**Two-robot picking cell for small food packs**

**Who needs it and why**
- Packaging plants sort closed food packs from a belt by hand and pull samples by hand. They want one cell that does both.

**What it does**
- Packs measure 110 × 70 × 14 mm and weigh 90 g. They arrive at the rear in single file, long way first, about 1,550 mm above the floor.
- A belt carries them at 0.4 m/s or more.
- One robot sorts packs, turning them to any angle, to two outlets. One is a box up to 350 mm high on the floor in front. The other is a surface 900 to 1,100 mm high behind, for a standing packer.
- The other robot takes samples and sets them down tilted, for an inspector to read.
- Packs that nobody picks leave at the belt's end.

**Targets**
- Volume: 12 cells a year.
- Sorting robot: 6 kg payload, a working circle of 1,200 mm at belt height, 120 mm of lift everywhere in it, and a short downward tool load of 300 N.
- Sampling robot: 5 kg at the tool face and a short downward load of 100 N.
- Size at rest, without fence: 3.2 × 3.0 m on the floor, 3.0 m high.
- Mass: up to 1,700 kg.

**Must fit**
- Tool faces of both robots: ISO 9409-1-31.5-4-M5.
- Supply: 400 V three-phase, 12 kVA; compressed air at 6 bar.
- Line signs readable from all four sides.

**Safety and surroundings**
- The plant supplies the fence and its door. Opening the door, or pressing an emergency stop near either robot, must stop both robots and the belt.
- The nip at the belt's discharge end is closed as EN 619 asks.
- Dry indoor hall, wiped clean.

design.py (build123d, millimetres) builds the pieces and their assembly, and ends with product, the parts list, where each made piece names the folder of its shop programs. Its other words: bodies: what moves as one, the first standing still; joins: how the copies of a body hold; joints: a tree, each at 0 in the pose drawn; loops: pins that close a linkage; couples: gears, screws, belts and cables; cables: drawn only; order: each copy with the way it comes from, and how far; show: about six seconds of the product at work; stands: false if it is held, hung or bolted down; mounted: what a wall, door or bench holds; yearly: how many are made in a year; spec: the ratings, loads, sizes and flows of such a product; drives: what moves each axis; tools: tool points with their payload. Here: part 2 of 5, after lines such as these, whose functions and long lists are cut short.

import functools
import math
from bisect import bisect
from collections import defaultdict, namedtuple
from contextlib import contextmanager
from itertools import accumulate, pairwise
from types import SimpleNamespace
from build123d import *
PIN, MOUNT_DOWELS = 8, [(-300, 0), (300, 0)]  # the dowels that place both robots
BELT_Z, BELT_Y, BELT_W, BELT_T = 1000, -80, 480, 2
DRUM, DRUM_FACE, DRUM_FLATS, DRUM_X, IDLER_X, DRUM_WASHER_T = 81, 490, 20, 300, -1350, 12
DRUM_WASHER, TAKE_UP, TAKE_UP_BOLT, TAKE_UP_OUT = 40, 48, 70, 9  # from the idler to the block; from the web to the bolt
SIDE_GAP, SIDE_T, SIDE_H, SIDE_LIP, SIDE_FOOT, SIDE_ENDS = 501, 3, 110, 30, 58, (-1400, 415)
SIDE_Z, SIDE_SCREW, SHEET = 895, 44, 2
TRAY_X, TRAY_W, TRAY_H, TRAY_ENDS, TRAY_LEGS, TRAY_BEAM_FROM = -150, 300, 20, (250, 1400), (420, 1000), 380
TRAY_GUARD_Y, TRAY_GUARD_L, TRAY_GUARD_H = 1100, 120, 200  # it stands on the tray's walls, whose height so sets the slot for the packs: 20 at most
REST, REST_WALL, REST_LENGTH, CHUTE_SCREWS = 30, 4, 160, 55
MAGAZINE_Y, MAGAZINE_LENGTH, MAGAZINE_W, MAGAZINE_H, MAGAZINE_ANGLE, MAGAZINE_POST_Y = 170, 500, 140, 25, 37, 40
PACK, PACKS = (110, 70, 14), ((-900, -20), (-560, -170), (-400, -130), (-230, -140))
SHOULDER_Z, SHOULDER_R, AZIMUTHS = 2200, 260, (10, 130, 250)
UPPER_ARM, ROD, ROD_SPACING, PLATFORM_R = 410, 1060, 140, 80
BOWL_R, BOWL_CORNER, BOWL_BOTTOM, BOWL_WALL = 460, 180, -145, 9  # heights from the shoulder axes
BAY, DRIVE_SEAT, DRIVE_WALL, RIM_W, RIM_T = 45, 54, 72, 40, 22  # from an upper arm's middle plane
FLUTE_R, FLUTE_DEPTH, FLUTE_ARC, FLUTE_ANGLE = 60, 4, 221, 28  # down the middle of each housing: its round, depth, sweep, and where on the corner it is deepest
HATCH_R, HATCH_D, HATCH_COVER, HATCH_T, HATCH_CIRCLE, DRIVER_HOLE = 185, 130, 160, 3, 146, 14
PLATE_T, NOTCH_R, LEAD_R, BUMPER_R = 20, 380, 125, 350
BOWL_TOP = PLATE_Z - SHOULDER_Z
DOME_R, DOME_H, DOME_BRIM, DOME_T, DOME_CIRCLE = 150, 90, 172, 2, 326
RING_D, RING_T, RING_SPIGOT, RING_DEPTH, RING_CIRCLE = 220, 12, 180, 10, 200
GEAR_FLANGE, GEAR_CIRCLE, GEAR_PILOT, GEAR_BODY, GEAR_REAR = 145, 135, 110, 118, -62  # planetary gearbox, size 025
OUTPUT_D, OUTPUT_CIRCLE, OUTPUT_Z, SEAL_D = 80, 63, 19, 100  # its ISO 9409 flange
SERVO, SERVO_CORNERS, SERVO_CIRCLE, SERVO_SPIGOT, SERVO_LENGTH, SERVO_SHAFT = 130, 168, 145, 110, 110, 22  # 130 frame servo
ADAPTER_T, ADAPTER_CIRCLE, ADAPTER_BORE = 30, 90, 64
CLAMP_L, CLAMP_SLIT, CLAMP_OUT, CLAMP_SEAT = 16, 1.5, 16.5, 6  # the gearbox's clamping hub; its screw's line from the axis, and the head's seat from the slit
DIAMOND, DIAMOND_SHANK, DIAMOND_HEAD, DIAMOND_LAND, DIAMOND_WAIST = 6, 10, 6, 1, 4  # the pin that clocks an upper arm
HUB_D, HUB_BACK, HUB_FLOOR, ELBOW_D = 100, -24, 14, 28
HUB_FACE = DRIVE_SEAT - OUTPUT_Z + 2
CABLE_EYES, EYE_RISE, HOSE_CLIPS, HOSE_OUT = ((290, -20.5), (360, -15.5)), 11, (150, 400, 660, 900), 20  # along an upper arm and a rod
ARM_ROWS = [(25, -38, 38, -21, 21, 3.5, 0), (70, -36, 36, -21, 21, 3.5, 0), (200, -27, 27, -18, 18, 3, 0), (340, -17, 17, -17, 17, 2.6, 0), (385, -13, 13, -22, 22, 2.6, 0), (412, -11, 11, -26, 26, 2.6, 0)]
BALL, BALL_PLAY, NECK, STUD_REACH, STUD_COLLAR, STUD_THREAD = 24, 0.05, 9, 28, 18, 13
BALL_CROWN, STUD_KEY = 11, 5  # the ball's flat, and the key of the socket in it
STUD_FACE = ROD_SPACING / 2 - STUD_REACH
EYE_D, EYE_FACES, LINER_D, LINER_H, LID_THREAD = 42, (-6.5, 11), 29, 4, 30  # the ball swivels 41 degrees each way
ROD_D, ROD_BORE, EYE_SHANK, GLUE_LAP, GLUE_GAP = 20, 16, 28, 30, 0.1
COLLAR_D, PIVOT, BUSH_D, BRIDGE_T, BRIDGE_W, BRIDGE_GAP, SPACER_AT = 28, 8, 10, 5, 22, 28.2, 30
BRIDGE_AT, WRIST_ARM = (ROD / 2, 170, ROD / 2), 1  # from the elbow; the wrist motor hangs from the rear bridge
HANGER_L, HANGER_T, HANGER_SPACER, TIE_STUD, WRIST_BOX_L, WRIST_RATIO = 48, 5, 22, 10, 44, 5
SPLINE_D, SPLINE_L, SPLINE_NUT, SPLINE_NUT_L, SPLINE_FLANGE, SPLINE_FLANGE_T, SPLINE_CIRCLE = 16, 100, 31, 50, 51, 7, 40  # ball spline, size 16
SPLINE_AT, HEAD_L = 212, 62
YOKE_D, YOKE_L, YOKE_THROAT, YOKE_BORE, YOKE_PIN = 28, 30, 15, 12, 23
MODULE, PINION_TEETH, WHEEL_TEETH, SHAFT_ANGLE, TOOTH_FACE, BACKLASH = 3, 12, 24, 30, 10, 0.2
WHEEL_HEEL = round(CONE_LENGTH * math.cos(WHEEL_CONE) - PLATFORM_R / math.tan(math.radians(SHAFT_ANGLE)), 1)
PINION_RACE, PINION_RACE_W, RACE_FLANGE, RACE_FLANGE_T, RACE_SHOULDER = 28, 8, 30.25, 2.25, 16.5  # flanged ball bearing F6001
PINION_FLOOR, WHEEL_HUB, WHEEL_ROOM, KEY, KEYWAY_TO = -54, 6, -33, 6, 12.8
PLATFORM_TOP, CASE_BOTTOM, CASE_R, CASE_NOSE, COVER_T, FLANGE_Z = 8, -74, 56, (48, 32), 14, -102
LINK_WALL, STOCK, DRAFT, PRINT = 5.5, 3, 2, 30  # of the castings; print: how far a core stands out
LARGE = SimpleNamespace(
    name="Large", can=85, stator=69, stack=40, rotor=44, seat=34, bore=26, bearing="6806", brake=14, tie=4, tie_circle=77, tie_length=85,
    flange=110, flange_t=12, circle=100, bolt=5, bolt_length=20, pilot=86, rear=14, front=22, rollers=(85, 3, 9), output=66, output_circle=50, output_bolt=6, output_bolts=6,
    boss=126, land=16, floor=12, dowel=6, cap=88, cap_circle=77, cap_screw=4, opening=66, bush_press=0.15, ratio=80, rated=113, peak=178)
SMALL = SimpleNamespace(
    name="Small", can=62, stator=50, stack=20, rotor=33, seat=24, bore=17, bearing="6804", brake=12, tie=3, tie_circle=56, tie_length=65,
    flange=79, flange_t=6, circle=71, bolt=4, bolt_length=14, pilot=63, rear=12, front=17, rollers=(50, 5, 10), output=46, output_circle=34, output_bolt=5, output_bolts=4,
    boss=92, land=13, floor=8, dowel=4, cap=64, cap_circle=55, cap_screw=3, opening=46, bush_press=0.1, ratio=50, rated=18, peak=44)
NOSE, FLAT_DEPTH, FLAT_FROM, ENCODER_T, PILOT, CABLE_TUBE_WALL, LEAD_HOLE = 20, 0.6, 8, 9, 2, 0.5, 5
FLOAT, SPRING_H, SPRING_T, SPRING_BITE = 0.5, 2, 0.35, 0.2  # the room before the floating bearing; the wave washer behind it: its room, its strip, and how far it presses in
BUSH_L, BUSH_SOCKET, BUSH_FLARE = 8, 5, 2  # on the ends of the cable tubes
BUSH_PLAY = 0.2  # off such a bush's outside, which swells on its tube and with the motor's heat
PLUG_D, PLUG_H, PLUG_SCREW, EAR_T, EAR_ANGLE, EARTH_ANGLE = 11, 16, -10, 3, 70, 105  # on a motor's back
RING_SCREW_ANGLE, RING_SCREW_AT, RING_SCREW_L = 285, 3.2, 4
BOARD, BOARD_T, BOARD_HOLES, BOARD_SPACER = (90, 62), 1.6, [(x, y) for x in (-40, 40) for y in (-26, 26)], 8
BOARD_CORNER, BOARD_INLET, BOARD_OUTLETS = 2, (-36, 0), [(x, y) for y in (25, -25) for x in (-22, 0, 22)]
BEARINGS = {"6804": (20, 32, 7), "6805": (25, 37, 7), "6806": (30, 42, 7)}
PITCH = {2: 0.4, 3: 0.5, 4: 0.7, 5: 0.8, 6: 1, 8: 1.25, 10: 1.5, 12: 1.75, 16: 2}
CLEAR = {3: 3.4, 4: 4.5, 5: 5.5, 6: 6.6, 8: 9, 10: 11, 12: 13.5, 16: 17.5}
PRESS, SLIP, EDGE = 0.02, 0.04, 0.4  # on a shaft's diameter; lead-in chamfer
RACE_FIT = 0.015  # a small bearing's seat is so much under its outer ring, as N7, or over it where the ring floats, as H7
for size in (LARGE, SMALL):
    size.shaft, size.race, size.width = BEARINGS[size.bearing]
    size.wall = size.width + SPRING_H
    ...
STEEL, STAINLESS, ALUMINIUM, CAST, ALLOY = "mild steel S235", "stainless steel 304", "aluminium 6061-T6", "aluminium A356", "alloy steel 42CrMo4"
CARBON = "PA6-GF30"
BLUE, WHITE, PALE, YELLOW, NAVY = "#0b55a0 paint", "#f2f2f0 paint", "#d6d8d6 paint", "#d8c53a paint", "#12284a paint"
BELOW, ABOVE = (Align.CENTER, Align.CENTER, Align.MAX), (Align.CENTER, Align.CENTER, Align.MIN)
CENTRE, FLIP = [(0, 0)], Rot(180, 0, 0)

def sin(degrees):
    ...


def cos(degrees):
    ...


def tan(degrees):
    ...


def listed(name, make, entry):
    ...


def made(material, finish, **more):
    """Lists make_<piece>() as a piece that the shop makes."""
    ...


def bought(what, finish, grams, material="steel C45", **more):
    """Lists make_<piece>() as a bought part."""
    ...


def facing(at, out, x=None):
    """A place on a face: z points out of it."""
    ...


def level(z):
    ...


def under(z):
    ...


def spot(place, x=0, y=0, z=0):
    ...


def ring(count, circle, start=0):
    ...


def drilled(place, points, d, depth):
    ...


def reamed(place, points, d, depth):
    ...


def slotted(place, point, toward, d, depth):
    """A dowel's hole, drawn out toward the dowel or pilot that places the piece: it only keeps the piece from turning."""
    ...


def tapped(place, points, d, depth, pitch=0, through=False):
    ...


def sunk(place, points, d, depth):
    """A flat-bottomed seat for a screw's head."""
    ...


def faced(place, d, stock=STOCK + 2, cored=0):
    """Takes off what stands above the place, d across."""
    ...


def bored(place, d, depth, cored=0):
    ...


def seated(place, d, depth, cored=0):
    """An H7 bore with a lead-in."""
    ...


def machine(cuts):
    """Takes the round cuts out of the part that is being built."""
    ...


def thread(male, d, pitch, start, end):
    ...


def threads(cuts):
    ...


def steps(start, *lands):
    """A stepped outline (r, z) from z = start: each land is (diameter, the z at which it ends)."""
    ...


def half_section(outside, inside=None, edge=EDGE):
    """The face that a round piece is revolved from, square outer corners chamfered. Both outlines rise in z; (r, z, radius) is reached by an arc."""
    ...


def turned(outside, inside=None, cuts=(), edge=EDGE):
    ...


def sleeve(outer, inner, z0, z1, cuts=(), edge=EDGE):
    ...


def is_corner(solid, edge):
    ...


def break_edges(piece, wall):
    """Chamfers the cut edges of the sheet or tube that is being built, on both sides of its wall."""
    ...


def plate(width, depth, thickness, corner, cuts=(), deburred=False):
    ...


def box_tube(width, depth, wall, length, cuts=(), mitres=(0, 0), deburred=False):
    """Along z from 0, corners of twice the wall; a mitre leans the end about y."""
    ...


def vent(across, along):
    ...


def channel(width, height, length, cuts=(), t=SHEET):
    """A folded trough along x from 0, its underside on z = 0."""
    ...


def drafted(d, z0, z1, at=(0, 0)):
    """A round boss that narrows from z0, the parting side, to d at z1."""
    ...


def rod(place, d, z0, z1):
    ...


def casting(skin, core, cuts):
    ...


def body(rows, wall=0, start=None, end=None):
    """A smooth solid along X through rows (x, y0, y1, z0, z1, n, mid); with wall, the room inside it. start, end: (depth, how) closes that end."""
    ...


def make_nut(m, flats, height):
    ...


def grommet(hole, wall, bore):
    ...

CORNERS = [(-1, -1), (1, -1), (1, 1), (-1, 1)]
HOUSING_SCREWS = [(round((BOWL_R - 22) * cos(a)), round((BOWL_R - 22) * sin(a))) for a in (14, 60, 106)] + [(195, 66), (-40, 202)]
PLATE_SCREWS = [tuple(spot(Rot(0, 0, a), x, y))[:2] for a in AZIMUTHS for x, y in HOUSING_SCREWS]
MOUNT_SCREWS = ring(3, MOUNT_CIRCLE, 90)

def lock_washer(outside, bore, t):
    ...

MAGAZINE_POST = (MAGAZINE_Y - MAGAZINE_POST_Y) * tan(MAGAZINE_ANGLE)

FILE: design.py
@made(STAINLESS, STAINLESS)
def make_tray():
    return channel(TRAY_W, TRAY_H, TRAY_ENDS[1] - TRAY_ENDS[0], [drilled(level(SHEET), [(y - TRAY_ENDS[0], 0) for y in (TRAY_LEGS[0], TRAY_ENDS[1] - 100)], 7, SHEET)])


@made(STAINLESS, STAINLESS)
def make_tray_guard():
    """A plate across the tray, with a flange along each of its walls."""
    return channel(TRAY_W, TRAY_GUARD_L, TRAY_GUARD_H)


@made(STAINLESS, STAINLESS)
def make_magazine():
    return channel(MAGAZINE_W, MAGAZINE_H, MAGAZINE_LENGTH)


@made(STAINLESS, STAINLESS)
def make_magazine_post():
    return box_tube(REST, REST, REST_WALL, MAGAZINE_POST, vent(REST, 30), (0, MAGAZINE_ANGLE))


DRUM_MOTOR = f"drum motor {DRUM} x {DRUM_FACE}, 400 V 0.25 kW, 0.5 m/s, with guide collars, gearing, thermal switch and tracking encoder"
IDLER_DRUM = f"conveyor idler drum {DRUM} x {DRUM_FACE} with guide collars and ball bearings"
DRUM_CUTS = [tapped(place * level(SIDE_GAP / 2 + SIDE_T - 0.3), CENTRE, 10, 22) for place in (Location(), FLIP)]


def drum_shell():
    half, edge, collar = DRUM_FACE / 2, BELT_W / 2 + 0.5, DRUM + 2 * BELT_T
    return turned(steps(-half, (collar, -edge), (DRUM, edge), (collar, half)), steps(-half, (25.1, 20 - half), (DRUM - 6, half - 20), (25.1, half)))


def drum_shaft(middle):
    half, end = DRUM_FACE / 2 - 20.05, SIDE_GAP / 2 + SIDE_T - 0.3
    with BuildPart() as piece:
        revolve(half_section(steps(-end, (25, -half), (middle, half), (25, end))), Axis.Z)
        with Locations(*[(0, y * (DRUM_FLATS / 2 + 5), z * (SIDE_GAP / 2 + 5)) for y, z in CORNERS]):
            Box(30, 10, 10, mode=Mode.SUBTRACT)
        machine(DRUM_CUTS)
    return piece.part


@bought(DRUM_MOTOR, STAINLESS, 4200)
def make_drum_shell():
    return drum_shell()


@bought(DRUM_MOTOR, STAINLESS, 5800, threads=threads(DRUM_CUTS))
def make_drum_stator():
    return drum_shaft(70)


@bought(IDLER_DRUM, STAINLESS, 3600)
def make_idler_shell():
    return drum_shell()


@bought(IDLER_DRUM, STAINLESS, 2400, threads=threads(DRUM_CUTS))
def make_idler_shaft():
    return drum_shaft(32)


@bought("hollow cable bolt M10 x 30 with gland", STAINLESS, 32, STAINLESS, threads=[thread(True, 10, 1.5, (0, 0, 0), (0, 0, -30))])
def make_drum_gland():
    with BuildPart() as gland:
        add(make_nut(10, 17, 8))
        add(turned(steps(-30, (10, 8), (15, 20)), steps(-30, (6.2, 20))))
    return gland.part


@made(STAINLESS, STAINLESS)
def make_drum_washer():
    return sleeve(DRUM_WASHER, CLEAR[10], 0, DRUM_WASHER_T, edge=0)


TAKE_UP_CUTS = [tapped(level(DRUM_WASHER_T), CENTRE, 8, DRUM_WASHER_T, through=True)]


@made(STAINLESS, STAINLESS)
def make_take_up_block():
    return plate(30, 2 * TAKE_UP_OUT, DRUM_WASHER_T, 1, TAKE_UP_CUTS)


def band(centres, wheel, thickness, width):
    """An endless belt round two wheels on the x axis, the first at the origin."""
    with BuildPart() as piece:
        with BuildSketch():
            with Locations((centres / 2, 0)):
                SlotCenterToCenter(centres, wheel + 2 * thickness)
                SlotCenterToCenter(centres, wheel, mode=Mode.SUBTRACT)
        extrude(amount=width / 2, both=True)
    return piece.part


@bought(f"polyurethane conveyor belt {BELT_W} x 3555, with finger splice", "#d9dcdb plastic", 3950, "TPU")
def make_conveyor_belt():
    return band(DRUM_X - IDLER_X, DRUM, BELT_T, BELT_W)


@bought("sample pack", "#8fb4cc plastic", 90, "PP", prop=True)
def make_pack():
    return plate(*PACK, 10)


# ======== Motors and reducers: the shaft lies along z, the motor below z = 0 ========
def ties(size):
    return ring(4, size.tie_circle, 45)


def tie_holes(size, top, depth):
    return drilled(level(top), ties(size), CLEAR[size.tie], depth)


def lead_hole(size, top, depth):
    return drilled(level(top), [(-size.lead_r, 0)], LEAD_HOLE, depth)


def can_cuts(size):
    return [tie_holes(size, 0, -size.can_end)]


def motor_can(size):
    return turned(steps(size.can_end, (size.can, 0), (size.spigot - SLIP, PILOT)),
                  steps(size.can_end, (size.stator, size.stator_z), (size.stator - 6, -size.wall), (size.race - RACE_FIT, -2), (size.race - 2.5, PILOT)), can_cuts(size))


def shield_cuts(size):
    return [tie_holes(size, size.can_end, size.wall), lead_hole(size, size.can_end + PILOT, size.wall + 2 * PILOT)]


def end_shield(size):
    """One spigot centres it in the can, the other centres the brake; the rear bearing floats in its bore, clear of the lip."""
    start, end = size.brake_z - PILOT, size.can_end + PILOT
    return turned(steps(start, (size.stator - SLIP, size.brake_z), (size.can, size.can_end), (size.stator - SLIP, end)),
                  steps(start, (size.race + RACE_FIT, size.can_end + FLOAT), (size.race - 2.5, end)), shield_cuts(size))


def wave_washer(size):
    """Three waves between the brake's boss and the floating ring."""
    rise = (SPRING_H - SPRING_T) / 2 + SPRING_BITE
    with BuildPart() as washer:
        with BuildLine() as rims:
            for d in (size.race - 6, size.race - 1):
                Spline([(x, y, size.brake_z + (SPRING_H - SPRING_T) / 2 + rise * cos(45 * k)) for k, (x, y) in enumerate(ring(24, d))], periodic=True)
        add(Solid.extrude(Face.make_surface_from_curves(*rims.edges()), (0, 0, SPRING_T)))
    return washer.part


def flat(size, z, d):
    return faced(facing((size.shaft / 2 - FLAT_DEPTH, 0, z), (1, 0, 0)), d, 1.5)


def shaft_cuts(size):
    """Flats for the reducer's input and the brake's hub."""
    return [flat(size, NOSE, 2 * (NOSE - FLAT_FROM) + 3), flat(size, size.shaft_end - 1, 2 * (size.brake_z - size.shaft_end - 1))]


def rotor_shaft(size):
    journal = size.shaft + PRESS / 2
    return turned(steps(size.shaft_end, (journal, size.can_end), (size.seat - GLUE_GAP, -size.wall), (journal, NOSE)), steps(size.shaft_end, (size.bore, NOSE)), shaft_cuts(size))


def on_flat(size, outside, flat_span=None, cuts=()):
    """A hub that slips on; its bore has the shaft's flat."""
    z0, z1 = outside[0][1], outside[-1][1]
    start, end = flat_span or (z0, z1)
    with BuildPart() as hub:
        revolve(half_section(outside, steps(z0, (size.shaft + SLIP, z1))), Axis.Z)
        with BuildSketch(Plane.XY.offset(start)):
            Circle(size.shaft / 2 + 0.5)
            split(bisect_by=Plane.YZ.offset((size.shaft + SLIP) / 2 - FLAT_DEPTH))
        extrude(amount=end - start)
        machine(cuts)
    return hub.part


def motor_back(size):
    """The brake's steel back: the tie screws bear on it, and it carries encoder, power socket and earth lug."""
    return under(size.encoder_z)


def back_screws(size):
    """The encoder's two, the power socket's, and the earth screw."""
    return [*ring(2, 2 * size.plug_r, EAR_ANGLE), (-size.plug_r, PLUG_SCREW), *ring(1, 2 * size.plug_r, EARTH_ANGLE)]


def back_threads(size):
    return tapped(motor_back(size), back_screws(size), 3, 6.5)


def lug_place(size):
    return motor_back(size) * Pos(*back_screws(size)[-1]) * Rot(0, 0, EARTH_ANGLE + 110)


def brake_body(size):
    z0, z1 = size.encoder_z, size.brake_z
    return turned(steps(z0, (size.can, z1)), steps(z0, (size.encoder - 4, z0 + PILOT), (size.seat + 2, z1 - 7), (size.encoder - 3, z1 - 3.5), (size.seat + 2, z1), (size.race - 0.5, z1 - PILOT - 0.2), (size.stator, z1)),
                  [tie_holes(size, z1, size.brake), lead_hole(size, z1, size.brake), back_threads(size)])


def brake_disc(size):
    """Its hub lies between the rear bearing's inner ring and the encoder's ring."""
    z0, z1, hub = size.encoder_z, size.brake_z, size.seat - 0.5
    return on_flat(size, steps(z0, (hub, z1 - 6.8), (size.encoder - 4, z1 - 3.7), (hub, z1 + SPRING_H)), (z0, z1 - 3))


def angled_plug(place):
    """A keyed socket with its plug, which turns to face the lead."""
    return turned(steps(0, (PLUG_D - 1.5, 6), (PLUG_D, PLUG_H)), edge=0.8).moved(place)


def ring_screw(size, d):
    """The line of the set screw in the encoder's ring, where it is d across."""
    return motor_back(size) * Rot(0, 0, RING_SCREW_ANGLE) * facing((d / 2, 0, RING_SCREW_AT), (1, 0, 0))


def ring_thread(size):
    return tapped(ring_screw(size, size.code), CENTRE, 2, (size.code - size.shaft) / 2, through=True)


def encoder_head(size):
    """Its spigot centres it in the brake, and its back wall is the bearing of the cable tube's bush."""
    z0, z1, back = size.end, size.encoder_z, motor_back(size)
    with BuildPart() as head:
        revolve(half_section(steps(z0, (size.encoder, z1), (size.encoder - 4 - SLIP, z1 + 1.5)), steps(z0, (size.bush + 0.1, z0 + 2.5), (size.encoder - 5, z1 - 1), (size.seat + 2, z1 + 1.5))), Axis.Z)
        with BuildSketch(back):
            for angle in (0, EAR_ANGLE, EAR_ANGLE + 180):
                SlotCenterPoint(*(ring(1, 2 * r, angle)[0] for r in (size.plug_r / 2, size.plug_r)), 8)
            Circle(size.encoder / 2 - 1, mode=Mode.SUBTRACT)
        extrude(amount=EAR_T)
        add(angled_plug(back * Pos(size.plug_r, 0)))
        machine([drilled(back * level(EAR_T), back_screws(size)[:2], CLEAR[3], EAR_T), drilled(ring_screw(size, size.encoder), CENTRE, 3, 3)])
    return head.part


def encoder_ring(size):
    """It stops on the brake's hub, which sets the reading gap; its set screw is reached through the head."""
    z0, z1 = size.shaft_end + 0.5, size.encoder_z
    return on_flat(size, steps(z0, (size.code, z1 - 1.4), (size.seat - 0.5, z1)), cuts=[ring_thread(size)])


@bought("keyed motor socket with angled plug, three poles and earth, 250 V 10 A", "#d9701a plastic", 4, "PBT-GF30")
def make_power_socket():
    lead = LARGE.plug_r - LARGE.lead_r
    with BuildPart() as socket:
        with BuildSketch():
            SlotCenterPoint((0, PLUG_SCREW / 2), (0, 0), 7)
            SlotCenterPoint((lead / 2, 0), (0, 0), LEAD_HOLE - 0.1)
        extrude(amount=EAR_T)
        add([angled_plug(Location()), rod(Pos(lead, 0), LEAD_HOLE - 0.1, -2, 0)])  # the nose stands in the brake's lead hole
        machine([drilled(level(EAR_T), [(0, PLUG_SCREW)], CLEAR[3], EAR_T), drilled(under(-2), [(lead, 0)], 3.2, 3)])
    return socket.part


MOTOR_LUG_T, MOTOR_LUG_REACH, SMALL_WASHER_T = 0.8, 10, 0.4


@bought("toothed lock washer DIN 6797 A 3.2", "zinc steel", 0.05)
def make_small_lock_washer():
    return lock_washer(6, 3.2, SMALL_WASHER_T)


@bought("crimp ring lug M3 for an earth core of 0.5 mm2", "tin", 0.4, "copper")
def make_motor_lug():
    with BuildPart() as lug:
        with BuildSketch():
            SlotCenterPoint((2, 0), (0, 0), 6)
            Circle(1.6, mode=Mode.SUBTRACT)
        extrude(amount=MOTOR_LUG_T)
        add(rod(facing((0, 0, 1.6), (1, 0, 0)), 3, 4, MOTOR_LUG_REACH))
    return lug.part


def flange_bolts(size):
    return ring(6, size.circle, 30)


def output_bolts(size):
    return ring(size.output_bolts, size.output_circle, 30 if size is LARGE else 0)


def output_dowel(size):
    return ring(1, size.output_circle, 0 if size is LARGE else 45)


def tie_threads(size):
    return tapped(under(-size.rear), ties(size), size.tie, size.tie_length + size.encoder_z + 1.5)


def output_threads(size):
    return tapped(level(size.top), output_bolts(size), size.output_bolt, 10)


def reducer_housing(size):
    hub, (race, start, end) = size.shaft + 8.1, size.rollers
    return turned(steps(-size.rear, (size.pilot - SLIP, 0), (size.flange, size.flange_t), (size.pilot - 1, size.front)),
                  steps(-size.rear, (size.spigot, 2.5 - size.rear), (hub, 4 - size.rear), (size.output + 0.1, start), (race + 0.1, end), (size.output + 0.1, size.front - 5), (size.output + 10, size.front)),
                  [drilled(level(size.flange_t), flange_bolts(size), CLEAR[size.bolt], size.flange_t), tie_threads(size)])


def reducer_output(size):
    """The output flange with its crossed-roller race and the flexspline's cup."""
    (race, start, end), cup = size.rollers, NOSE - size.rear + 0.1
    return turned(steps(5 - size.rear, (size.output, start + 0.05), (race, end - 0.05), (size.output, size.top)),
                  steps(5 - size.rear, (size.output - 2, cup), (size.tube + GLUE_GAP, size.top)),
                  [output_threads(size), reamed(level(size.top), output_dowel(size), size.dowel, 7)], 0.3)


def wave_generator(size):
    z0, z1 = 2.6 - size.rear, NOSE - size.rear
    return on_flat(size, steps(z0, (size.shaft + 8, z0 + 1.5), (size.shaft + 12, z0 + 3), (size.output - 2.1, z0 + 9), (size.shaft + 8, z1)), (FLAT_FROM - size.rear, z1))


def list_drive(size, motor, holds, reducer, grams):
    """The bought parts of one size of drive, with their grams."""
    brake, encoder = f"spring-applied brake 24 V 7 W, {holds} N m, {size.can} mm", f"absolute multi-turn encoder 5 V 0.1 A, hollow, {size.encoder:g} mm, with keyed socket and angled plug"
    top, bottom = size.stator_z, size.stator_z - size.stack
    parts = [("stator", motor, "copper", lambda: sleeve(size.stator - GLUE_GAP, size.rotor + 1, bottom, top), {}),
             ("rotor", motor, "nickel steel", lambda: sleeve(size.rotor, size.seat, bottom + 3, top - 3), {}),
             ("brake", brake, "blackened steel", lambda: brake_body(size), {"threads": threads([back_threads(size)])}),
             ("brake disc", brake, "blackened steel", lambda: brake_disc(size), {}),
             ("encoder", encoder, "anodised aluminium", lambda: encoder_head(size), {"material": ALUMINIUM}),
             ("encoder ring", encoder, "stainless steel", lambda: encoder_ring(size), {"threads": threads([ring_thread(size)])}),
             ("reducer", reducer, "blackened steel", lambda: reducer_housing(size), {"threads": threads([tie_threads(size)])}),
             ("reducer output", reducer, "steel", lambda: reducer_output(size), {"threads": threads([output_threads(size)])}),
             ("wave generator", reducer, "steel", lambda: wave_generator(size), {}),
             ("lip seal", f"rotary shaft lip seal {size.output} x {size.output + 10} x 5", "black rubber", lambda: sleeve(size.output + 10, size.output, size.front - 5, size.front), {"material": "rubber NBR"}),
             ("lead sleeve", f"silicone sleeve 5 x 3.2 x {size.wall + 2 * PILOT}", "white rubber", lambda: sleeve(LEAD_HOLE + 0.1, 3.2, size.brake_z - PILOT, size.can_end + PILOT, edge=0), {"material": "silicone"}),
             ("wave washer", f"wave spring washer for a {size.race} mm bearing, 3.5 high when free", "blackened steel", lambda: wave_washer(size), {"material": "spring steel", "flexible": True})]
    for (part, what, finish, make, more), mass in zip(parts, grams):
        listed(f"{size.name} {part}", make, {"bought": what, "finish": finish, "grams": mass, "material": "steel C45", **more})


list_drive(LARGE, "frameless servo motor 69 x 40, 200 V 750 W, 1.9 N m, to 5600 rpm", 2.5,
           "strain wave reducer size 25, 80:1, to 5600 rpm, hollow, sealed, with input bearings and a crossed-roller bearing of 85 mm for 258 N m of tilt", (440, 150, 360, 45, 50, 25, 900, 570, 170, 12, 0.2, 0.9))
list_drive(SMALL, "frameless servo motor 50 x 20, 200 V 200 W, 0.5 N m, to 7000 rpm", 0.8,
           "strain wave reducer size 17, 50:1, hollow, sealed, with crossed-roller and input bearings", (115, 40, 160, 20, 22, 10, 360, 190, 70, 8, 0.2, 0.6))


@made(ALUMINIUM, "black anodised aluminium")
def make_large_can():
    return motor_can(LARGE)


@made(ALUMINIUM, "black anodised aluminium")
def make_small_can():
    return motor_can(SMALL)


@made(ALUMINIUM, "black anodised aluminium")
def make_large_shield():
    return end_shield(LARGE)


@made(ALUMINIUM, "black anodised aluminium")
def make_small_shield():
    return end_shield(SMALL)


@made("steel C45", "steel")
def make_large_shaft():
    return rotor_shaft(LARGE)


@made("steel C45", "steel")
def make_small_shaft():
    return rotor_shaft(SMALL)


def tube_ends(size):
    """From the bush in the encoder to the one that stands in the next link's floor."""
    return size.bush_z - BUSH_SOCKET - size.rear, size.top + size.floor + 2 - BUSH_L + BUSH_SOCKET


def cable_tube(size, ends):
    """It turns with the reducer's output, and keeps the harness off the fast hollow shaft."""
    return sleeve(size.tube, size.tube - 2 * CABLE_TUBE_WALL, *ends, edge=0)


@made(STAINLESS, STAINLESS)
def make_large_tube():
    return cable_tube(LARGE, tube_ends(LARGE))


@made(STAINLESS, STAINLESS)
def make_small_tube():
    return cable_tube(SMALL, tube_ends(SMALL))


def tube_bush(size):
    """Pressed over a cable tube's end, it gives the leads a round mouth; at the motor's back it also carries the tube in the encoder."""
    r = size.tube / 2 - CABLE_TUBE_WALL
    return turned(steps(0, (size.bush - BUSH_PLAY, BUSH_L)), [*steps(0, (size.tube - size.bush_press, BUSH_SOCKET), (2 * r, BUSH_L - BUSH_FLARE)), (r + BUSH_FLARE, BUSH_L, -BUSH_FLARE)], edge=0.2)


@made("acetal (POM)", "white plastic")
def make_large_bush():
    return tube_bush(LARGE)


@made("acetal (POM)", "white plastic")
def make_small_bush():
    return tube_bush(SMALL)


@made("FR4", "green")
def make_junction_board():
    return plate(*BOARD, BOARD_T, BOARD_CORNER, [drilled(level(BOARD_T), BOARD_HOLES, 3.2, BOARD_T)])


@bought("nylon spacer 6 x 3.2 x 8", "white plastic", 0.2, "PA6")
def make_board_spacer():
    return sleeve(6, 3.2, 0, BOARD_SPACER, edge=0)


SOCKET_THREAD = 32


@bought("keyed hybrid receptacle M32 for power, signals and air", "nickel brass", 140, "brass CW617N", threads=[thread(True, SOCKET_THREAD, 1.5, (0, 0, 0), (0, 0, -11))])
def make_receptacle():
    return turned(steps(-11, (SOCKET_THREAD, 0), (40, 6), (34, 30)), steps(-11, (0, 12), (26, 30)))


@bought("lock nut M32 x 1.5", "nickel brass", 20, "brass CW617N", threads=[thread(False, SOCKET_THREAD, 1.5, (0, 0, 0), (0, 0, 5))])
def make_receptacle_nut():
    return make_nut(SOCKET_THREAD, 38, 5)


# ======== Delta robot ========
DRIVE = facing((SHOULDER_R, DRIVE_SEAT, 0), (0, -1, 0), (1, 0, 0))
RING_SCREWS, GEAR_SCREWS, OUTPUT_SCREWS, OUTPUT_DOWEL = ring(6, RING_CIRCLE, 0), ring(8, GEAR_CIRCLE, 22.5), ring(6, OUTPUT_CIRCLE, 30), ring(1, OUTPUT_CIRCLE)
ADAPTER_SCREWS, SERVO_SCREWS, DOME_SCREWS = ring(4, ADAPTER_CIRCLE, 45), ring(4, SERVO_CIRCLE, 45), ring(4, DOME_CIRCLE, 45)
HOUSING_DOWELS, PIN_DEPTH = [(round((BOWL_R - 22) * cos(a)), round((BOWL_R - 22) * sin(a))) for a in (22, 98)], 14
HATCH, HATCH_SCREWS = Rot(0, 0, 60) * Pos(HATCH_R, 0) * under(BOWL_BOTTOM + 2), ring(4, HATCH_CIRCLE, 45)
HOUSING_CUTS = [faced(Pos(BOWL_R / 4, BOWL_R / 2, BOWL_TOP), 2 * BOWL_R), tapped(level(BOWL_TOP), HOUSING_SCREWS, 10, RIM_T, through=True),
                faced(DRIVE, RING_D + 2, DRIVE_SEAT - BAY + 2), seated(DRIVE, RING_SPIGOT, DRIVE_WALL - DRIVE_SEAT + 2), tapped(DRIVE, RING_SCREWS, 8, 15),
                reamed(level(BOWL_TOP), HOUSING_DOWELS[:1], PIN, PIN_DEPTH), slotted(level(BOWL_TOP), HOUSING_DOWELS[1], HOUSING_DOWELS[0], PIN, PIN_DEPTH),
                faced(HATCH, HATCH_COVER + 4, 3), bored(HATCH, HATCH_D, BOWL_WALL), tapped(HATCH, HATCH_SCREWS, 5, BOWL_WALL - 2, through=True)]
# Through the hatch a hand reaches the servo's plugs and clamping hub, and a straight driver the hub screws of the next arm, when that lies level
DRIVER_CUTS = [drilled(Rot(0, 0, 120) * facing((SHOULDER_R, -BAY, 0), (0, 1, 0), (1, 0, 0)), OUTPUT_SCREWS, DRIVER_HOLE, 2 * BOWL_WALL)]


def bowl_sector(inset, sides, top, corner):
    """A third of the bowl, inset from its skin, between two walls that stand so far from the upper arms: (distance, draft) each."""
    with BuildPart() as sector:
        with BuildSketch(Plane.XZ) as outline:
            with BuildLine():
                Polyline((0, BOWL_BOTTOM + inset), (BOWL_R - inset - (BOWL_TOP - BOWL_BOTTOM) * tan(1.5), BOWL_BOTTOM + inset), (BOWL_R - inset - (BOWL_TOP - top) * tan(1.5), top), (0, top), close=True)
            make_face()
            fillet(outline.vertices().group_by(Axis.Y)[0].sort_by(Axis.X)[-1], BOWL_CORNER - inset)
        revolve(axis=Axis.Z, revolution_arc=120)
        for (distance, draft), turn, side in zip(sides, (0, 120), (1, -1)):
            split(bisect_by=Plane(Rot(0, 0, turn) * facing((0, side * distance, BOWL_TOP), (0, side, tan(draft)))))
        fillet([e for e in sector.edges() if e.bounding_box().min.Z < top - 1 and is_corner(sector.part, e)], corner)
    return sector.part


def flute():
    back = FLUTE_ARC + FLUTE_DEPTH - BOWL_CORNER
    corner = BOWL_R - BOWL_CORNER - (BOWL_TOP - BOWL_BOTTOM - BOWL_CORNER) * tan(1.5)
    with BuildPart() as groove:
        with BuildSketch():
            with Locations((FLUTE_ARC + FLUTE_R, 0)):
                Circle(FLUTE_R)
        revolve(axis=Axis.Y, revolution_arc=2 * FLUTE_ANGLE)
    return groove.part.moved(Rot(0, 0, 60) * Pos(corner - back * cos(FLUTE_ANGLE), 0, BOWL_BOTTOM + BOWL_CORNER + back * sin(FLUTE_ANGLE)))


@functools.cache
def drive_housing_skin():
    return bowl_sector(0, ((BAY, 1.5), (BAY, 1.5)), BOWL_TOP + STOCK, 14) - flute()


def mouth_outline():
    with BuildSketch() as outline:
        Circle(BOWL_R - RIM_W)
        for turn, side in ((0, 1), (120, -1)):
            split(bisect_by=Plane(Rot(0, 0, turn) * facing((0, side * (BAY + RIM_W), 0), (0, side, 0))))
        fillet(outline.vertices(), 12)
    return outline.sketch


def housing_mouth():
    with BuildPart() as mouth:
        extrude(level(BOWL_TOP - RIM_T - 1) * mouth_outline(), RIM_T + STOCK + 1, dir=(0, 0, 1))
        extrude(mouth.faces().sort_by(Axis.Z)[-1], 2 * PRINT, taper=3)  # core print
    return mouth.part


@functools.cache
def drive_housing_core():
    return bowl_sector(BOWL_WALL, ((DRIVE_WALL, 0), (BAY + BOWL_WALL, 1.5)), BOWL_TOP - RIM_T, 8) + housing_mouth()


@made(CAST, PALE)
def make_drive_housing():
    return casting(drive_housing_skin(), drive_housing_core(), HOUSING_CUTS + DRIVER_CUTS)


@made("aluminium 5052-H32", PALE)
def make_hatch_cover():
    return turned(steps(0, (HATCH_COVER, HATCH_T)), cuts=[drilled(level(HATCH_T), HATCH_SCREWS, 6, HATCH_T)], edge=0)


BUMPERS, LEADS, WRIST_LEAD = ring(3, 2 * BUMPER_R, AZIMUTHS[0]), ring(3, 2 * LEAD_R, AZIMUTHS[0] + 60), ring(3, 2 * LEAD_R, AZIMUTHS[0])[WRIST_ARM]
PLATE_EARTH, LEAD_GROMMET = Pos(100, 0) * Rot(0, 0, 180), 28
PLATE_DOWELS = [tuple(spot(Rot(0, 0, a), x, y))[:2] for a in AZIMUTHS for x, y in HOUSING_DOWELS]
BASE_PLATE_CUTS = [drilled(level(PLATE_T), PLATE_SCREWS, CLEAR[10], PLATE_T), tapped(level(PLATE_T), MOUNT_SCREWS, 16, PLATE_T, through=True), tapped(level(PLATE_T), BUMPERS, 8, PLATE_T, through=True),
                   tapped(level(PLATE_T), DOME_SCREWS, 5, 12), tapped(level(PLATE_T), BOARD_HOLES, 3, 9), tapped(level(PLATE_T) * PLATE_EARTH, CENTRE, 6, 11),
                   reamed(level(PLATE_T), PLATE_DOWELS, PIN - PRESS, PLATE_T), reamed(level(PLATE_T), MOUNT_DOWELS, PIN - PRESS, PIN_DEPTH)]


@made(ALUMINIUM, PALE)
def make_base_plate():
    with BuildPart() as piece:
        with BuildSketch():
            Circle(BOWL_R)
            with PolarLocations(NOTCH_R + 100, 3, AZIMUTHS[0]):
                RectangleRounded(200, 2 * BAY, 20, mode=Mode.SUBTRACT)
            with Locations(*LEADS, WRIST_LEAD):
                Circle(LEAD_GROMMET / 2, mode=Mode.SUBTRACT)
        extrude(amount=PLATE_T)
        break_edges(piece, PLATE_T)
        machine(BASE_PLATE_CUTS)
    return piece.part


@bought("rubber grommet for a 28 mm hole in 20 mm wall", "black rubber", 8, "rubber EPDM")
def make_plate_grommet():
    return grommet(LEAD_GROMMET, PLATE_T, 21)


DOME_CUTS = [drilled(level(DOME_T), DOME_SCREWS, 6, DOME_T)]
DOME_LINE = [(SOCKET_THREAD / 2 + 0.25, DOME_H), (DOME_R - 10, DOME_H), (DOME_R, 0), (DOME_BRIM, 0)]
DOME_BENDS = (50, 6)


@made("aluminium 5052-H32", PALE)
def make_top_cover():
    line = [Vector(*p) for p in DOME_LINE]
    lean = (line[2] - line[1]).normalized()
    shift = Vector(DOME_T * (1 - lean.X) / -lean.Y, DOME_T)
    outer = [line[0] + (0, DOME_T), line[1] + shift, line[2] + shift, line[3] + (0, DOME_T)]
    with BuildPart() as piece:
        with BuildSketch(Plane.XZ) as outline:
            with BuildLine():
                Polyline(*line, *outer[::-1], close=True)
            make_face()
            for corner, radius in ((line[1], DOME_BENDS[0]), (outer[1], DOME_BENDS[0] + DOME_T), (line[2], DOME_BENDS[1]), (outer[2], DOME_BENDS[1] - DOME_T)):
                fillet(outline.vertices().sort_by_distance(corner)[0], radius)
        revolve(axis=Axis.Z)
        machine(DOME_CUTS)
    return piece.part


@bought("polyurethane bumper 30 x 25 with M8 stud", "black rubber", 30, "TPU", threads=[thread(True, 8, 1.25, (0, 0, 0), (0, 0, -14))])
def make_bumper():
    return turned(steps(-14, (8, 0), (30, 25)))


RING_CUTS = [drilled(level(RING_T), RING_SCREWS, CLEAR[8], RING_T), tapped(under(-RING_DEPTH), GEAR_SCREWS, 5, 13)]


@made(ALUMINIUM, "anodised aluminium")
def make_mounting_ring():
    return turned(steps(-RING_DEPTH, (RING_SPIGOT - 3 * SLIP, 0), (RING_D, RING_T)), steps(-RING_DEPTH, (GEAR_PILOT, 2), (SEAL_D, RING_T)), RING_CUTS)


@bought("rotary shaft lip seal 80 x 100 x 10", "black rubber", 45, "rubber NBR")
def make_shoulder_seal():
    return sleeve(SEAL_D, OUTPUT_D, 2, RING_T)


GEARBOX = "planetary gearbox size 025, 31:1, flange output on taper roller bearings, clamping hub"
GEARBOX_CUTS = [tapped(under(GEAR_REAR), ADAPTER_SCREWS, 6, 15), drilled(level(-RING_DEPTH), GEAR_SCREWS, CLEAR[5], 8)]
OUTPUT_CUTS = [tapped(level(OUTPUT_Z), OUTPUT_SCREWS, 6, 13), reamed(level(OUTPUT_Z), OUTPUT_DOWEL, DIAMOND, DIAMOND_HEAD + 1)]
SERVO_FACE, SERVO_KEY = GEAR_REAR - ADAPTER_T, 6

@bought(GEARBOX, "steel", 3900, threads=threads(GEARBOX_CUTS))
def make_gearbox():
    return turned(steps(GEAR_REAR - 4, (ADAPTER_BORE - SLIP, GEAR_REAR), (GEAR_BODY, -RING_DEPTH - 8), (GEAR_FLANGE, -RING_DEPTH), (GEAR_PILOT - SLIP, 1)),
                  steps(GEAR_REAR - 4, (50.1, -48), (60.1, -42), (50.1, -36), (OUTPUT_D + 0.1, -24), (OUTPUT_D + 14.1, -6), (OUTPUT_D + 0.1, 1)), GEARBOX_CUTS)


@bought(GEARBOX, "steel", 1900, threads=threads(OUTPUT_CUTS))
def make_gearbox_output():
    return turned(steps(-35.9, (OUTPUT_D, -23.95), (OUTPUT_D + 14, -6.05), (OUTPUT_D, OUTPUT_Z)), cuts=OUTPUT_CUTS)


CLAMP_END = SERVO_FACE + 8
CLAMP_SCREW = facing((CLAMP_SEAT, CLAMP_OUT, CLAMP_END + CLAMP_L / 2), (1, 0, 0))
CLAMP_CUTS = [sunk(CLAMP_SCREW * level(20), CENTRE, 10.5, 20), drilled(CLAMP_SCREW, CENTRE, CLEAR[6], CLAMP_SEAT), tapped(CLAMP_SCREW * level(-CLAMP_SEAT - CLAMP_SLIT / 2), CENTRE, 6, 19, through=True)]


@bought(GEARBOX, "steel", 500, threads=threads(CLAMP_CUTS))
def make_gearbox_input():
    """The motor's keyed shaft slides in; a screw across the slit then draws the collar shut."""
    with BuildPart() as hub:
        revolve(half_section(steps(CLAMP_END, (50, -47.95), (60, -42.05), (50, -36)), steps(CLAMP_END, (SERVO_SHAFT + SLIP / 2, -48), (0, -36))), Axis.Z)
        with Locations((SERVO_SHAFT / 2, 0, -48)):
            Box(5.6, SERVO_KEY, 40, align=BELOW, mode=Mode.SUBTRACT)
        with Locations(level(CLAMP_END + CLAMP_L)):  # the slit, and the cut that frees the collar
            Box(CLAMP_SLIT, 30, CLAMP_L, align=(Align.CENTER, Align.MIN, Align.MAX), mode=Mode.SUBTRACT)
            Box(60, 30, CLAMP_SLIT, align=(Align.CENTER, Align.MIN, Align.MIN), mode=Mode.SUBTRACT)
        machine(CLAMP_CUTS)
    return hub.part


PLUG_FACE = facing((SERVO / 2, CLAMP_OUT, CLAMP_SCREW.position.Z - SERVO_FACE), (1, 0, 0))
ADAPTER_CUTS = [seated(under(0), SERVO_SPIGOT, 5), seated(under(5), ADAPTER_BORE, ADAPTER_T - 5), tapped(under(0), SERVO_SCREWS, 8, 20),
                sunk(under(5), ADAPTER_SCREWS, 11, 8), drilled(under(13), ADAPTER_SCREWS, 6.4, ADAPTER_T - 13),
                drilled(PLUG_FACE, CENTRE, 14, SERVO / 2 - ADAPTER_BORE / 4), tapped(PLUG_FACE, CENTRE, 16, 15)]  # a straight key reaches the clamping hub's screw here


def servo_outline():
    with BuildSketch() as outline:
        Rectangle(SERVO, SERVO)
        Circle(SERVO_CORNERS / 2, mode=Mode.INTERSECT)
    return outline.sketch


@made(ALUMINIUM, "aluminium")
def make_motor_adapter():
    with BuildPart() as piece:
        extrude(servo_outline(), ADAPTER_T)
        machine(ADAPTER_CUTS)
    return piece.part


SERVO_MOTOR = "AC servo motor 130 frame, 200 V 1.5 kW, 4.8 N m, 3000 rpm, with 24 V 10 W brake and absolute multi-turn encoder"
SERVO_PLUGS = [(-44, 36), (-44, -36)]


@bought(SERVO_MOTOR, "black paint", 5600)
def make_servo():
    with BuildPart() as motor:
        extrude(servo_outline(), -SERVO_LENGTH)
        with Locations(level(-12)), PolarLocations(SERVO_CIRCLE / 2 + 6, 4, 45):  # corners relieved for the screws
            Box(30, 22, SERVO_LENGTH, align=BELOW, mode=Mode.SUBTRACT)
        Cylinder((SERVO_SPIGOT - SLIP) / 2, 4, align=ABOVE)
        with Locations(level(-SERVO_LENGTH)):  # encoder cap and the two keyed sockets
            Cylinder(42, 30, align=BELOW)
            with Locations(*SERVO_PLUGS):
                Cylinder(9, 18, align=BELOW)
        revolve(half_section(steps(-128, (25.1, -96), (70.4, -20), (25.1, 4)), edge=0), Axis.Z, mode=Mode.SUBTRACT)
        machine([drilled(level(0), SERVO_SCREWS, CLEAR[8], 12)])
    return motor.part


@bought(SERVO_MOTOR, "steel", 2100)
def make_servo_rotor():
    with BuildPart() as rotor:
        revolve(half_section(steps(-127, (25, -95.95), (70, -20.05), (25, 5), (SERVO_SHAFT, 42))), Axis.Z)
        with Locations((SERVO_SHAFT / 2, 0, 12)):
            Box(5, SERVO_KEY, 28, align=ABOVE)
    return rotor.part


HUB_SEAT = HUB_FACE - PILOT - HUB_FLOOR
ELBOW_FACES = [Pos(UPPER_ARM, 0, 0) * side * level(STUD_FACE) for side in (Location(), FLIP)]
CREST = [facing((x, y, 0), (0, -1, 0), (1, 0, 0)) for x, y in CABLE_EYES]
CREST_CUTS = [tapped(place * level(1), CENTRE, 4, 10.5) for place in CREST]
UPPER_ARM_CUTS = [*CREST_CUTS, faced(level(HUB_FACE), HUB_D + 12), seated(level(HUB_FACE), OUTPUT_D, PILOT), reamed(level(HUB_FACE - PILOT), OUTPUT_DOWEL, DIAMOND, DIAMOND_SHANK),
                  bored(under(HUB_BACK), 78, HUB_SEAT - HUB_BACK), drilled(level(HUB_FACE - PILOT), OUTPUT_SCREWS, CLEAR[6], HUB_FLOOR),
                  *(cut for face in ELBOW_FACES for cut in (faced(face, ELBOW_D + 12), tapped(face, CENTRE, 10, STUD_THREAD + 2)))]


@functools.cache
def upper_arm_skin():
    scoop = body([(68, -25, 25, 6, 44, 3, 25), (110, -23, 23, 6, 44, 3, 25), (270, -13, 13, 6, 44, 3, 25), (325, -10, 10, 7, 43, 3, 25)], start=(22, "dome"), end=(18, "dome"))
    with BuildPart() as arm:
        add(body(ARM_ROWS))
        add([drafted(HUB_D, 0, HUB_FACE + STOCK), drafted(HUB_D + 1.1, 0, HUB_BACK), *(drafted(ELBOW_D, 0, s * (STUD_FACE + STOCK), (UPPER_ARM, 0)) for s in (1, -1))])
        add([scoop, mirror(scoop, Plane.XY, Mode.PRIVATE), drafted(68, HUB_BACK, -1)], mode=Mode.SUBTRACT)
    return arm.part


@made(CAST, PALE)
def make_upper_arm():
    return casting(upper_arm_skin(), None, UPPER_ARM_CUTS)


@bought(f"diamond locating pin {DIAMOND} x {DIAMOND_SHANK + DIAMOND_HEAD}, hardened and ground, shank r6, head f7", "steel", 3, "bearing steel 100Cr6")
def make_diamond_pin():
    """Its two lands clock the arm; it is relieved along x, toward the pilot, which centres it."""
    with BuildPart() as pin:
        revolve(half_section(steps(-DIAMOND_SHANK, (DIAMOND + PRESS, 0), (DIAMOND - SLIP / 2, DIAMOND_HEAD))), Axis.Z)
        with BuildSketch():
            Circle(DIAMOND)
            flank = [(DIAMOND_LAND / 2, -DIAMOND / 2), (DIAMOND_WAIST / 2, 0), (DIAMOND_LAND / 2, DIAMOND / 2)]
            Polygon(*flank, *((-x, -y) for x, y in flank), align=None, mode=Mode.SUBTRACT)
        extrude(amount=DIAMOND_HEAD, mode=Mode.SUBTRACT)
    return pin.part


@bought("screw-in cable eye M4, 10 mm, with rubber lining", "black rubber", 4, STAINLESS, threads=[thread(True, 4, 0.7, (0, 0, 2), (0, 0, -8))])
def make_cable_eye():
    with BuildPart() as eye:
        add([sleeve(16, 10, -3, 3).moved(facing((0, 0, EYE_RISE), (1, 0, 0))), rod(Location(), 4, -8, EYE_RISE - 7)])
    return eye.part


STUD_CUTS = [faced(facing((s * 7.5, 0, -STUD_REACH + 2), (s, 0, 0)), 16, 2.5) for s in (1, -1)]  # for a 15 mm spanner
SOCKET_CUTS, NECK_BLEND = [drilled(level(BALL_CROWN), CENTRE, STUD_KEY, STUD_KEY + 2)], 2.5


def ball_stud_blank(cuts=()):
    r, blend = BALL / 2, NECK / 2 + NECK_BLEND
    z, share = -math.sqrt((r + NECK_BLEND) ** 2 - blend ** 2), r / (r + NECK_BLEND)
    return turned([*steps(-STUD_REACH - STUD_THREAD, (10, -STUD_REACH - 2.5), (8, -STUD_REACH), (STUD_COLLAR, 5 - STUD_REACH)),
                   (NECK / 2, -15), (NECK / 2, z), (blend * share, z * share, -NECK_BLEND), (r, 0, r), (math.sqrt(r ** 2 - BALL_CROWN ** 2), BALL_CROWN, r)], cuts=cuts)


@made(ALLOY, "polished steel", threads=[thread(True, 10, 1.5, (0, 0, -STUD_REACH - 2.5), (0, 0, -STUD_REACH - STUD_THREAD))])
def make_ball_stud():
    """A straight key reaches its socket through the lid's."""
    with BuildPart() as piece:
        add(ball_stud_blank(STUD_CUTS + SOCKET_CUTS))
        with BuildSketch(Plane.XY.offset(BALL_CROWN)):
            RegularPolygon(STUD_KEY / 2 + 0.05, 6, major_radius=False)
        extrude(amount=-STUD_KEY, mode=Mode.SUBTRACT)
    return piece.part


EYE_MOUTH = facing((EYE_FACES[1], 0, 0), (1, 0, 0))
EYE_CUTS = [faced(EYE_MOUTH, EYE_D, EYE_D / 2 - EYE_FACES[1] + 0.5), bored(EYE_MOUTH, LINER_D, EYE_FACES[1] + LINER_H), bored(EYE_MOUTH * level(-EYE_FACES[1] - LINER_H), 26, 4),
            tapped(EYE_MOUTH, CENTRE, LID_THREAD, 9, 1), faced(facing((EYE_FACES[0], 0, 0), (-1, 0, 0)), EYE_D + 2, EYE_D / 2 + EYE_FACES[0] + 0.5)]


LID_LOCK = facing((6, 0, -LID_THREAD / 2 - 5), (0, 0, -1))
LID_LOCK_CUTS = [tapped(LID_LOCK * level(1), CENTRE, 3, 7, through=True)]  # its set screw bites the lid's thread


def rod_end_blank(cuts=()):
    r = EYE_D / 2
    return turned([(0, -r), (r, 0, r), (ROD_D / 2, math.sqrt(r ** 2 - (ROD_D / 2) ** 2), r), *steps(EYE_SHANK - 4, (ROD_D, EYE_SHANK), (ROD_BORE - GLUE_GAP, EYE_SHANK + GLUE_LAP))[1:]], cuts=cuts)


@made("aluminium 7075-T6", "anodised aluminium", threads=threads(EYE_CUTS + LID_LOCK_CUTS))
def make_rod_end():
    return rod_end_blank(EYE_CUTS + LID_LOCK_CUTS)


SOCKET_R = (BALL + BALL_PLAY) / 2


@made("acetal (POM)", "white plastic")
def make_ball_liner():
    return turned(steps(-LINER_H, (LINER_D - SLIP, 0)), [(math.sqrt(SOCKET_R ** 2 - LINER_H ** 2), -LINER_H), (SOCKET_R, 0, SOCKET_R)], edge=0.3)


LID_TOP, LID_KEY = EYE_FACES[1] + 4, 10


def ball_lid_blank():
    return turned(steps(0, (LINER_D - 0.2, 3), (LID_THREAD, EYE_FACES[1] - 2), (LINER_D - 0.6, EYE_FACES[1]), (34, LID_TOP)),
                  [(SOCKET_R, 0), (LID_KEY / 2, math.sqrt(SOCKET_R ** 2 - (LID_KEY / 2) ** 2), SOCKET_R), (LID_KEY / 2, LID_TOP)])


@made("acetal (POM)", "white plastic", threads=[thread(True, LID_THREAD, 1, (0, 0, 3), (0, 0, EYE_FACES[1] - 2))])
def make_ball_lid():
    with BuildPart() as piece:
        add(ball_lid_blank())
        with BuildSketch():
            RegularPolygon(LID_KEY / 2 + 0.1, 6, major_radius=False)
        extrude(amount=LID_TOP, mode=Mode.SUBTRACT)
    return piece.part


@bought("carbon fibre tube 20 x 16 x 1004", "#85888b plastic", 175, CARBON)
def make_rod():
    return sleeve(ROD_D, ROD_BORE, EYE_SHANK, ROD - EYE_SHANK, edge=0)


@bought("twin clip for a 20 mm tube and an 8 mm hose", "light grey plastic", 2.5, "PA6")
def make_hose_clip():
    with BuildPart() as clip:
        with BuildSketch():
            Circle(ROD_D / 2 + 2.5)
            with Locations((-HOSE_OUT, 0)):
                Circle(6)
                Rectangle(10, 5, align=(Align.MIN, Align.CENTER))
                Circle(4.1, mode=Mode.SUBTRACT)
            Circle(ROD_D / 2, mode=Mode.SUBTRACT)
            Rectangle(ROD_D, ROD_D - 1.2, align=(Align.MIN, Align.CENTER), mode=Mode.SUBTRACT)
        extrude(amount=5, both=True)
    return clip.part


COLLAR_CUTS = [reamed(facing((COLLAR_D / 2, 0, 0), (1, 0, 0)), CENTRE, ROD_D + GLUE_GAP, COLLAR_D)]


def collar_blank(cuts=()):
    tip, half = BRIDGE_GAP / 2 + BRIDGE_T, BRIDGE_GAP / 2 - 0.1
    return turned(steps(-tip, (PIVOT - SLIP, -half), (COLLAR_D, half), (PIVOT - SLIP, tip)), cuts=cuts)


@made(ALUMINIUM, "anodised aluminium")
def make_collar():
    return collar_blank(COLLAR_CUTS)


PIVOTS, SPACERS = [(x, 0) for x in (-ROD_SPACING / 2, 0, ROD_SPACING / 2)], [(-SPACER_AT, 0), (SPACER_AT, 0)]
BRIDGE_CUTS = [reamed(level(BRIDGE_T), PIVOTS, BUSH_D, BRIDGE_T), drilled(level(BRIDGE_T), SPACERS, CLEAR[4], BRIDGE_T)]


@made(ALUMINIUM, "anodised aluminium")
def make_bridge_plate():
    with BuildPart() as piece:
        with BuildSketch():
            SlotCenterToCenter(ROD_SPACING, BRIDGE_W)
        extrude(amount=BRIDGE_T)
        machine(BRIDGE_CUTS)
    return piece.part


@bought("plain bearing bush 8 x 10 x 5", "bronze", 1.2, "sintered bronze")
def make_bridge_bush():  # its bore is sized with a mandrel after it is pressed in, so that the wrist motor's dowel runs in it
    return sleeve(BUSH_D + 1.5 * PRESS, PIVOT + SLIP, 0, BRIDGE_T, edge=0.2)


SPACER_CUTS = [tapped(side * level(BRIDGE_GAP / 2), CENTRE, 4, 9) for side in (Location(), FLIP)]


@made(ALUMINIUM, "anodised aluminium")
def make_bridge_spacer():
    return turned(steps(-BRIDGE_GAP / 2, (10, BRIDGE_GAP / 2)), cuts=SPACER_CUTS)


# ---- Wrist drive: z runs from the bridge's middle pivot down between the rods
WRIST_MOTOR_Z = HANGER_L + HANGER_T + HANGER_SPACER - SMALL.encoder_z
WRIST_BOX_END = WRIST_MOTOR_Z + WRIST_BOX_L
WRIST_LENGTH = ROD - BRIDGE_AT[WRIST_ARM]
HANGER_CUTS = [reamed(facing((0, COLLAR_D / 2, 0), (0, 1, 0)), CENTRE, PIVOT - PRESS, COLLAR_D), drilled(under(HANGER_L), ties(SMALL), CLEAR[3], HANGER_T)]


@made(ALUMINIUM, "anodised aluminium")
def make_motor_hanger():
    return turned(steps(-10, (COLLAR_D, HANGER_L), (SMALL.can + 4, HANGER_L + HANGER_T)), cuts=HANGER_CUTS)


@bought(f"hexagon spacer M3 x {HANGER_SPACER}, tapped through", "zinc steel", 3.5, threads=[thread(False, 3, PITCH[3], (0, 0, 0), (0, 0, HANGER_SPACER))])
def make_motor_spacer():
    return make_nut(3, 5.5, HANGER_SPACER)


WRIST_BOX = "planetary gearbox 62 mm, 5:1, hollow output"
WRIST_BOX_CUTS = [tapped(under(0), ties(SMALL), 3, 11)]
SPLINE_FROM = WRIST_BOX_END - 14


@bought(WRIST_BOX, "aluminium", 380, threads=threads(WRIST_BOX_CUTS))
def make_wrist_gearbox():
    return turned(steps(0, (SMALL.can, WRIST_BOX_L - 12), (44, WRIST_BOX_L)), steps(0, (SMALL.spigot, 2.5), (28.1, 24), (38.1, 32), (26.1, WRIST_BOX_L)), WRIST_BOX_CUTS)


@bought(WRIST_BOX, "steel", 40)
def make_wrist_sun():
    return on_flat(SMALL, steps(3, (28, 23.9)), (FLAT_FROM, 23.9))


def with_flat(d, z0, z1, flat_to):
    """The spline shaft's section: round, with a flat for the drive up to flat_to."""
    with BuildPart() as shaft:
        with Locations(level(z0)):
            Cylinder(d / 2, z1 - z0, align=ABOVE)
        with Locations((d / 2, 0, z0)):
            Box(2, d, flat_to - z0, align=ABOVE, mode=Mode.SUBTRACT)
    return shaft.part


@bought(WRIST_BOX, "steel", 130)
def make_wrist_carrier():
    with BuildPart() as carrier:
        revolve(half_section(steps(24.05, (38, 31.95), (26, WRIST_BOX_L + 6))), Axis.Z)
        add(with_flat(SPLINE_D, SPLINE_FROM - WRIST_MOTOR_Z, WRIST_BOX_L + 6, WRIST_BOX_L + 6), mode=Mode.SUBTRACT)
    return carrier.part


SPLINE = f"ball spline size {SPLINE_D} with flanged nut, 31 N m"
SPLINE_SCREWS = ring(4, SPLINE_CIRCLE, 45)


def spline_grooves(z0, z1, play):
    return [rod(Pos(0, s * SPLINE_D / 2, 0), 2.4 - play, z0, z1) for s in (1, -1)]


@bought(SPLINE, "steel", 152)
def make_spline_shaft():
    with BuildPart() as shaft:
        add(with_flat(SPLINE_D + PRESS, SPLINE_FROM, SPLINE_FROM + SPLINE_L, WRIST_BOX_END + 7))
        add(spline_grooves(WRIST_BOX_END + 12, SPLINE_FROM + SPLINE_L, 0), mode=Mode.SUBTRACT)
    return shaft.part


@bought(SPLINE, "steel", 230)
def make_spline_nut():
    z0 = SPLINE_AT - SPLINE_FLANGE_T
    z1 = z0 + SPLINE_NUT_L
    with BuildPart() as ball_nut:
        add(turned(steps(z0, (SPLINE_FLANGE, SPLINE_AT), (SPLINE_NUT - SLIP, z1)), steps(z0, (SPLINE_D + 0.06, z1)), [drilled(level(SPLINE_AT), SPLINE_SCREWS, CLEAR[4], SPLINE_FLANGE_T)]))
        add(spline_grooves(z0 + 1, z1 - 1, 0.05))
    return ball_nut.part


HEAD_CUTS = [tapped(under(0), SPLINE_SCREWS, 4, 8, through=True)]
FOOT_SHOULDER, FOOT_PIN = YOKE_L + 6, facing((YOKE_BORE / 2, 0, YOKE_PIN), (1, 0, 0))
SHAFT_FOOT_CUTS = [reamed(FOOT_PIN, CENTRE, 4 - PRESS, YOKE_BORE)]
DRIVE_TUBE = WRIST_LENGTH - FOOT_SHOULDER - SPLINE_AT - HEAD_L


@made(ALUMINIUM, "anodised aluminium")
def make_shaft_head():
    return turned(steps(0, (SPLINE_FLANGE, 8), (SPLINE_NUT + 4, HEAD_L), (ROD_BORE - GLUE_GAP, HEAD_L + GLUE_LAP)), steps(0, (SPLINE_NUT, HEAD_L - 7), (12, HEAD_L + GLUE_LAP)), HEAD_CUTS)


@bought(f"carbon fibre tube 20 x 16 x {DRIVE_TUBE}", "#85888b plastic", 104, CARBON)
def make_drive_tube():
    return sleeve(ROD_D, ROD_BORE, 0, DRIVE_TUBE, edge=0)


@made(STAINLESS, STAINLESS)
def make_shaft_foot():
    return turned(steps(YOKE_THROAT + 2, (YOKE_BORE - 0.03, YOKE_L), (ROD_D, FOOT_SHOULDER), (ROD_BORE - GLUE_GAP, FOOT_SHOULDER + GLUE_LAP)), cuts=SHAFT_FOOT_CUTS)


# The controller knows the joint's bend from A1 to A3: it takes the joint's lead and lag out of A4's angle, and halves A4's speed beyond a bend of 25 degrees
CARDAN = f"universal joint DIN 808 with sealed needle bearings, {YOKE_D} x {YOKE_BORE} x {2 * YOKE_L}, 45 degrees, to 4000 rpm"


@bought(CARDAN, "blackened steel", 72)
def make_yoke():
    with BuildPart() as yoke:
        revolve(half_section(steps(-5, (YOKE_D, YOKE_L - 1), (RACE_SHOULDER, YOKE_L)), steps(-5, (YOKE_BORE, YOKE_L))), Axis.Z)
        with BuildSketch(Plane.YZ):  # the ears
            with Locations((0, YOKE_THROAT - 15)):
                Rectangle(2 * YOKE_D, 30)
            SlotCenterPoint((0, 15), (0, 0), 9, mode=Mode.SUBTRACT)
            Circle(3.025)
        extrude(amount=YOKE_D, both=True, mode=Mode.SUBTRACT)
        with Locations(level(YOKE_THROAT)):
            Box(20, YOKE_D, 30, align=BELOW, mode=Mode.SUBTRACT)
        machine([reamed(facing((0, YOKE_D / 2, YOKE_PIN), (0, 1, 0)), CENTRE, 4, YOKE_D)])
    return yoke.part


@bought(CARDAN, "steel", 18)
def make_cross():
    with BuildPart() as cross:
        Box(10, 10, 9)
        for turn in ((0, 90, 0), (90, 0, 0)):
            Cylinder(4, 19.9, rotation=turn)
            Cylinder(3, 26.6, rotation=turn)
    return cross.part


# ---- Platform: the origin lies amid the six balls, x points to the wrist drive
PINION_PLACE = Pos(PLATFORM_R, 0, 0) * Rot(0, SHAFT_ANGLE, 0)
WHEEL_TOE, UPPER_RACE, PINION_SEAT = WHEEL_HEEL - TOOTH_FACE, PLATFORM_TOP - BEARINGS["6804"][2], PINION_RACE - RACE_FIT
SEAT_TOP, SEAT_FOOT = -YOKE_L - RACE_FLANGE_T, PINION_FLOOR + RACE_FLANGE_T  # one bore, cut in one pass, takes both of the pinion's bearings
PLATFORM_FACES = [Rot(0, 0, 120 * k) * facing((PLATFORM_R, s * STUD_FACE, 0), (0, s, 0)) for k in range(3) for s in (1, -1)]
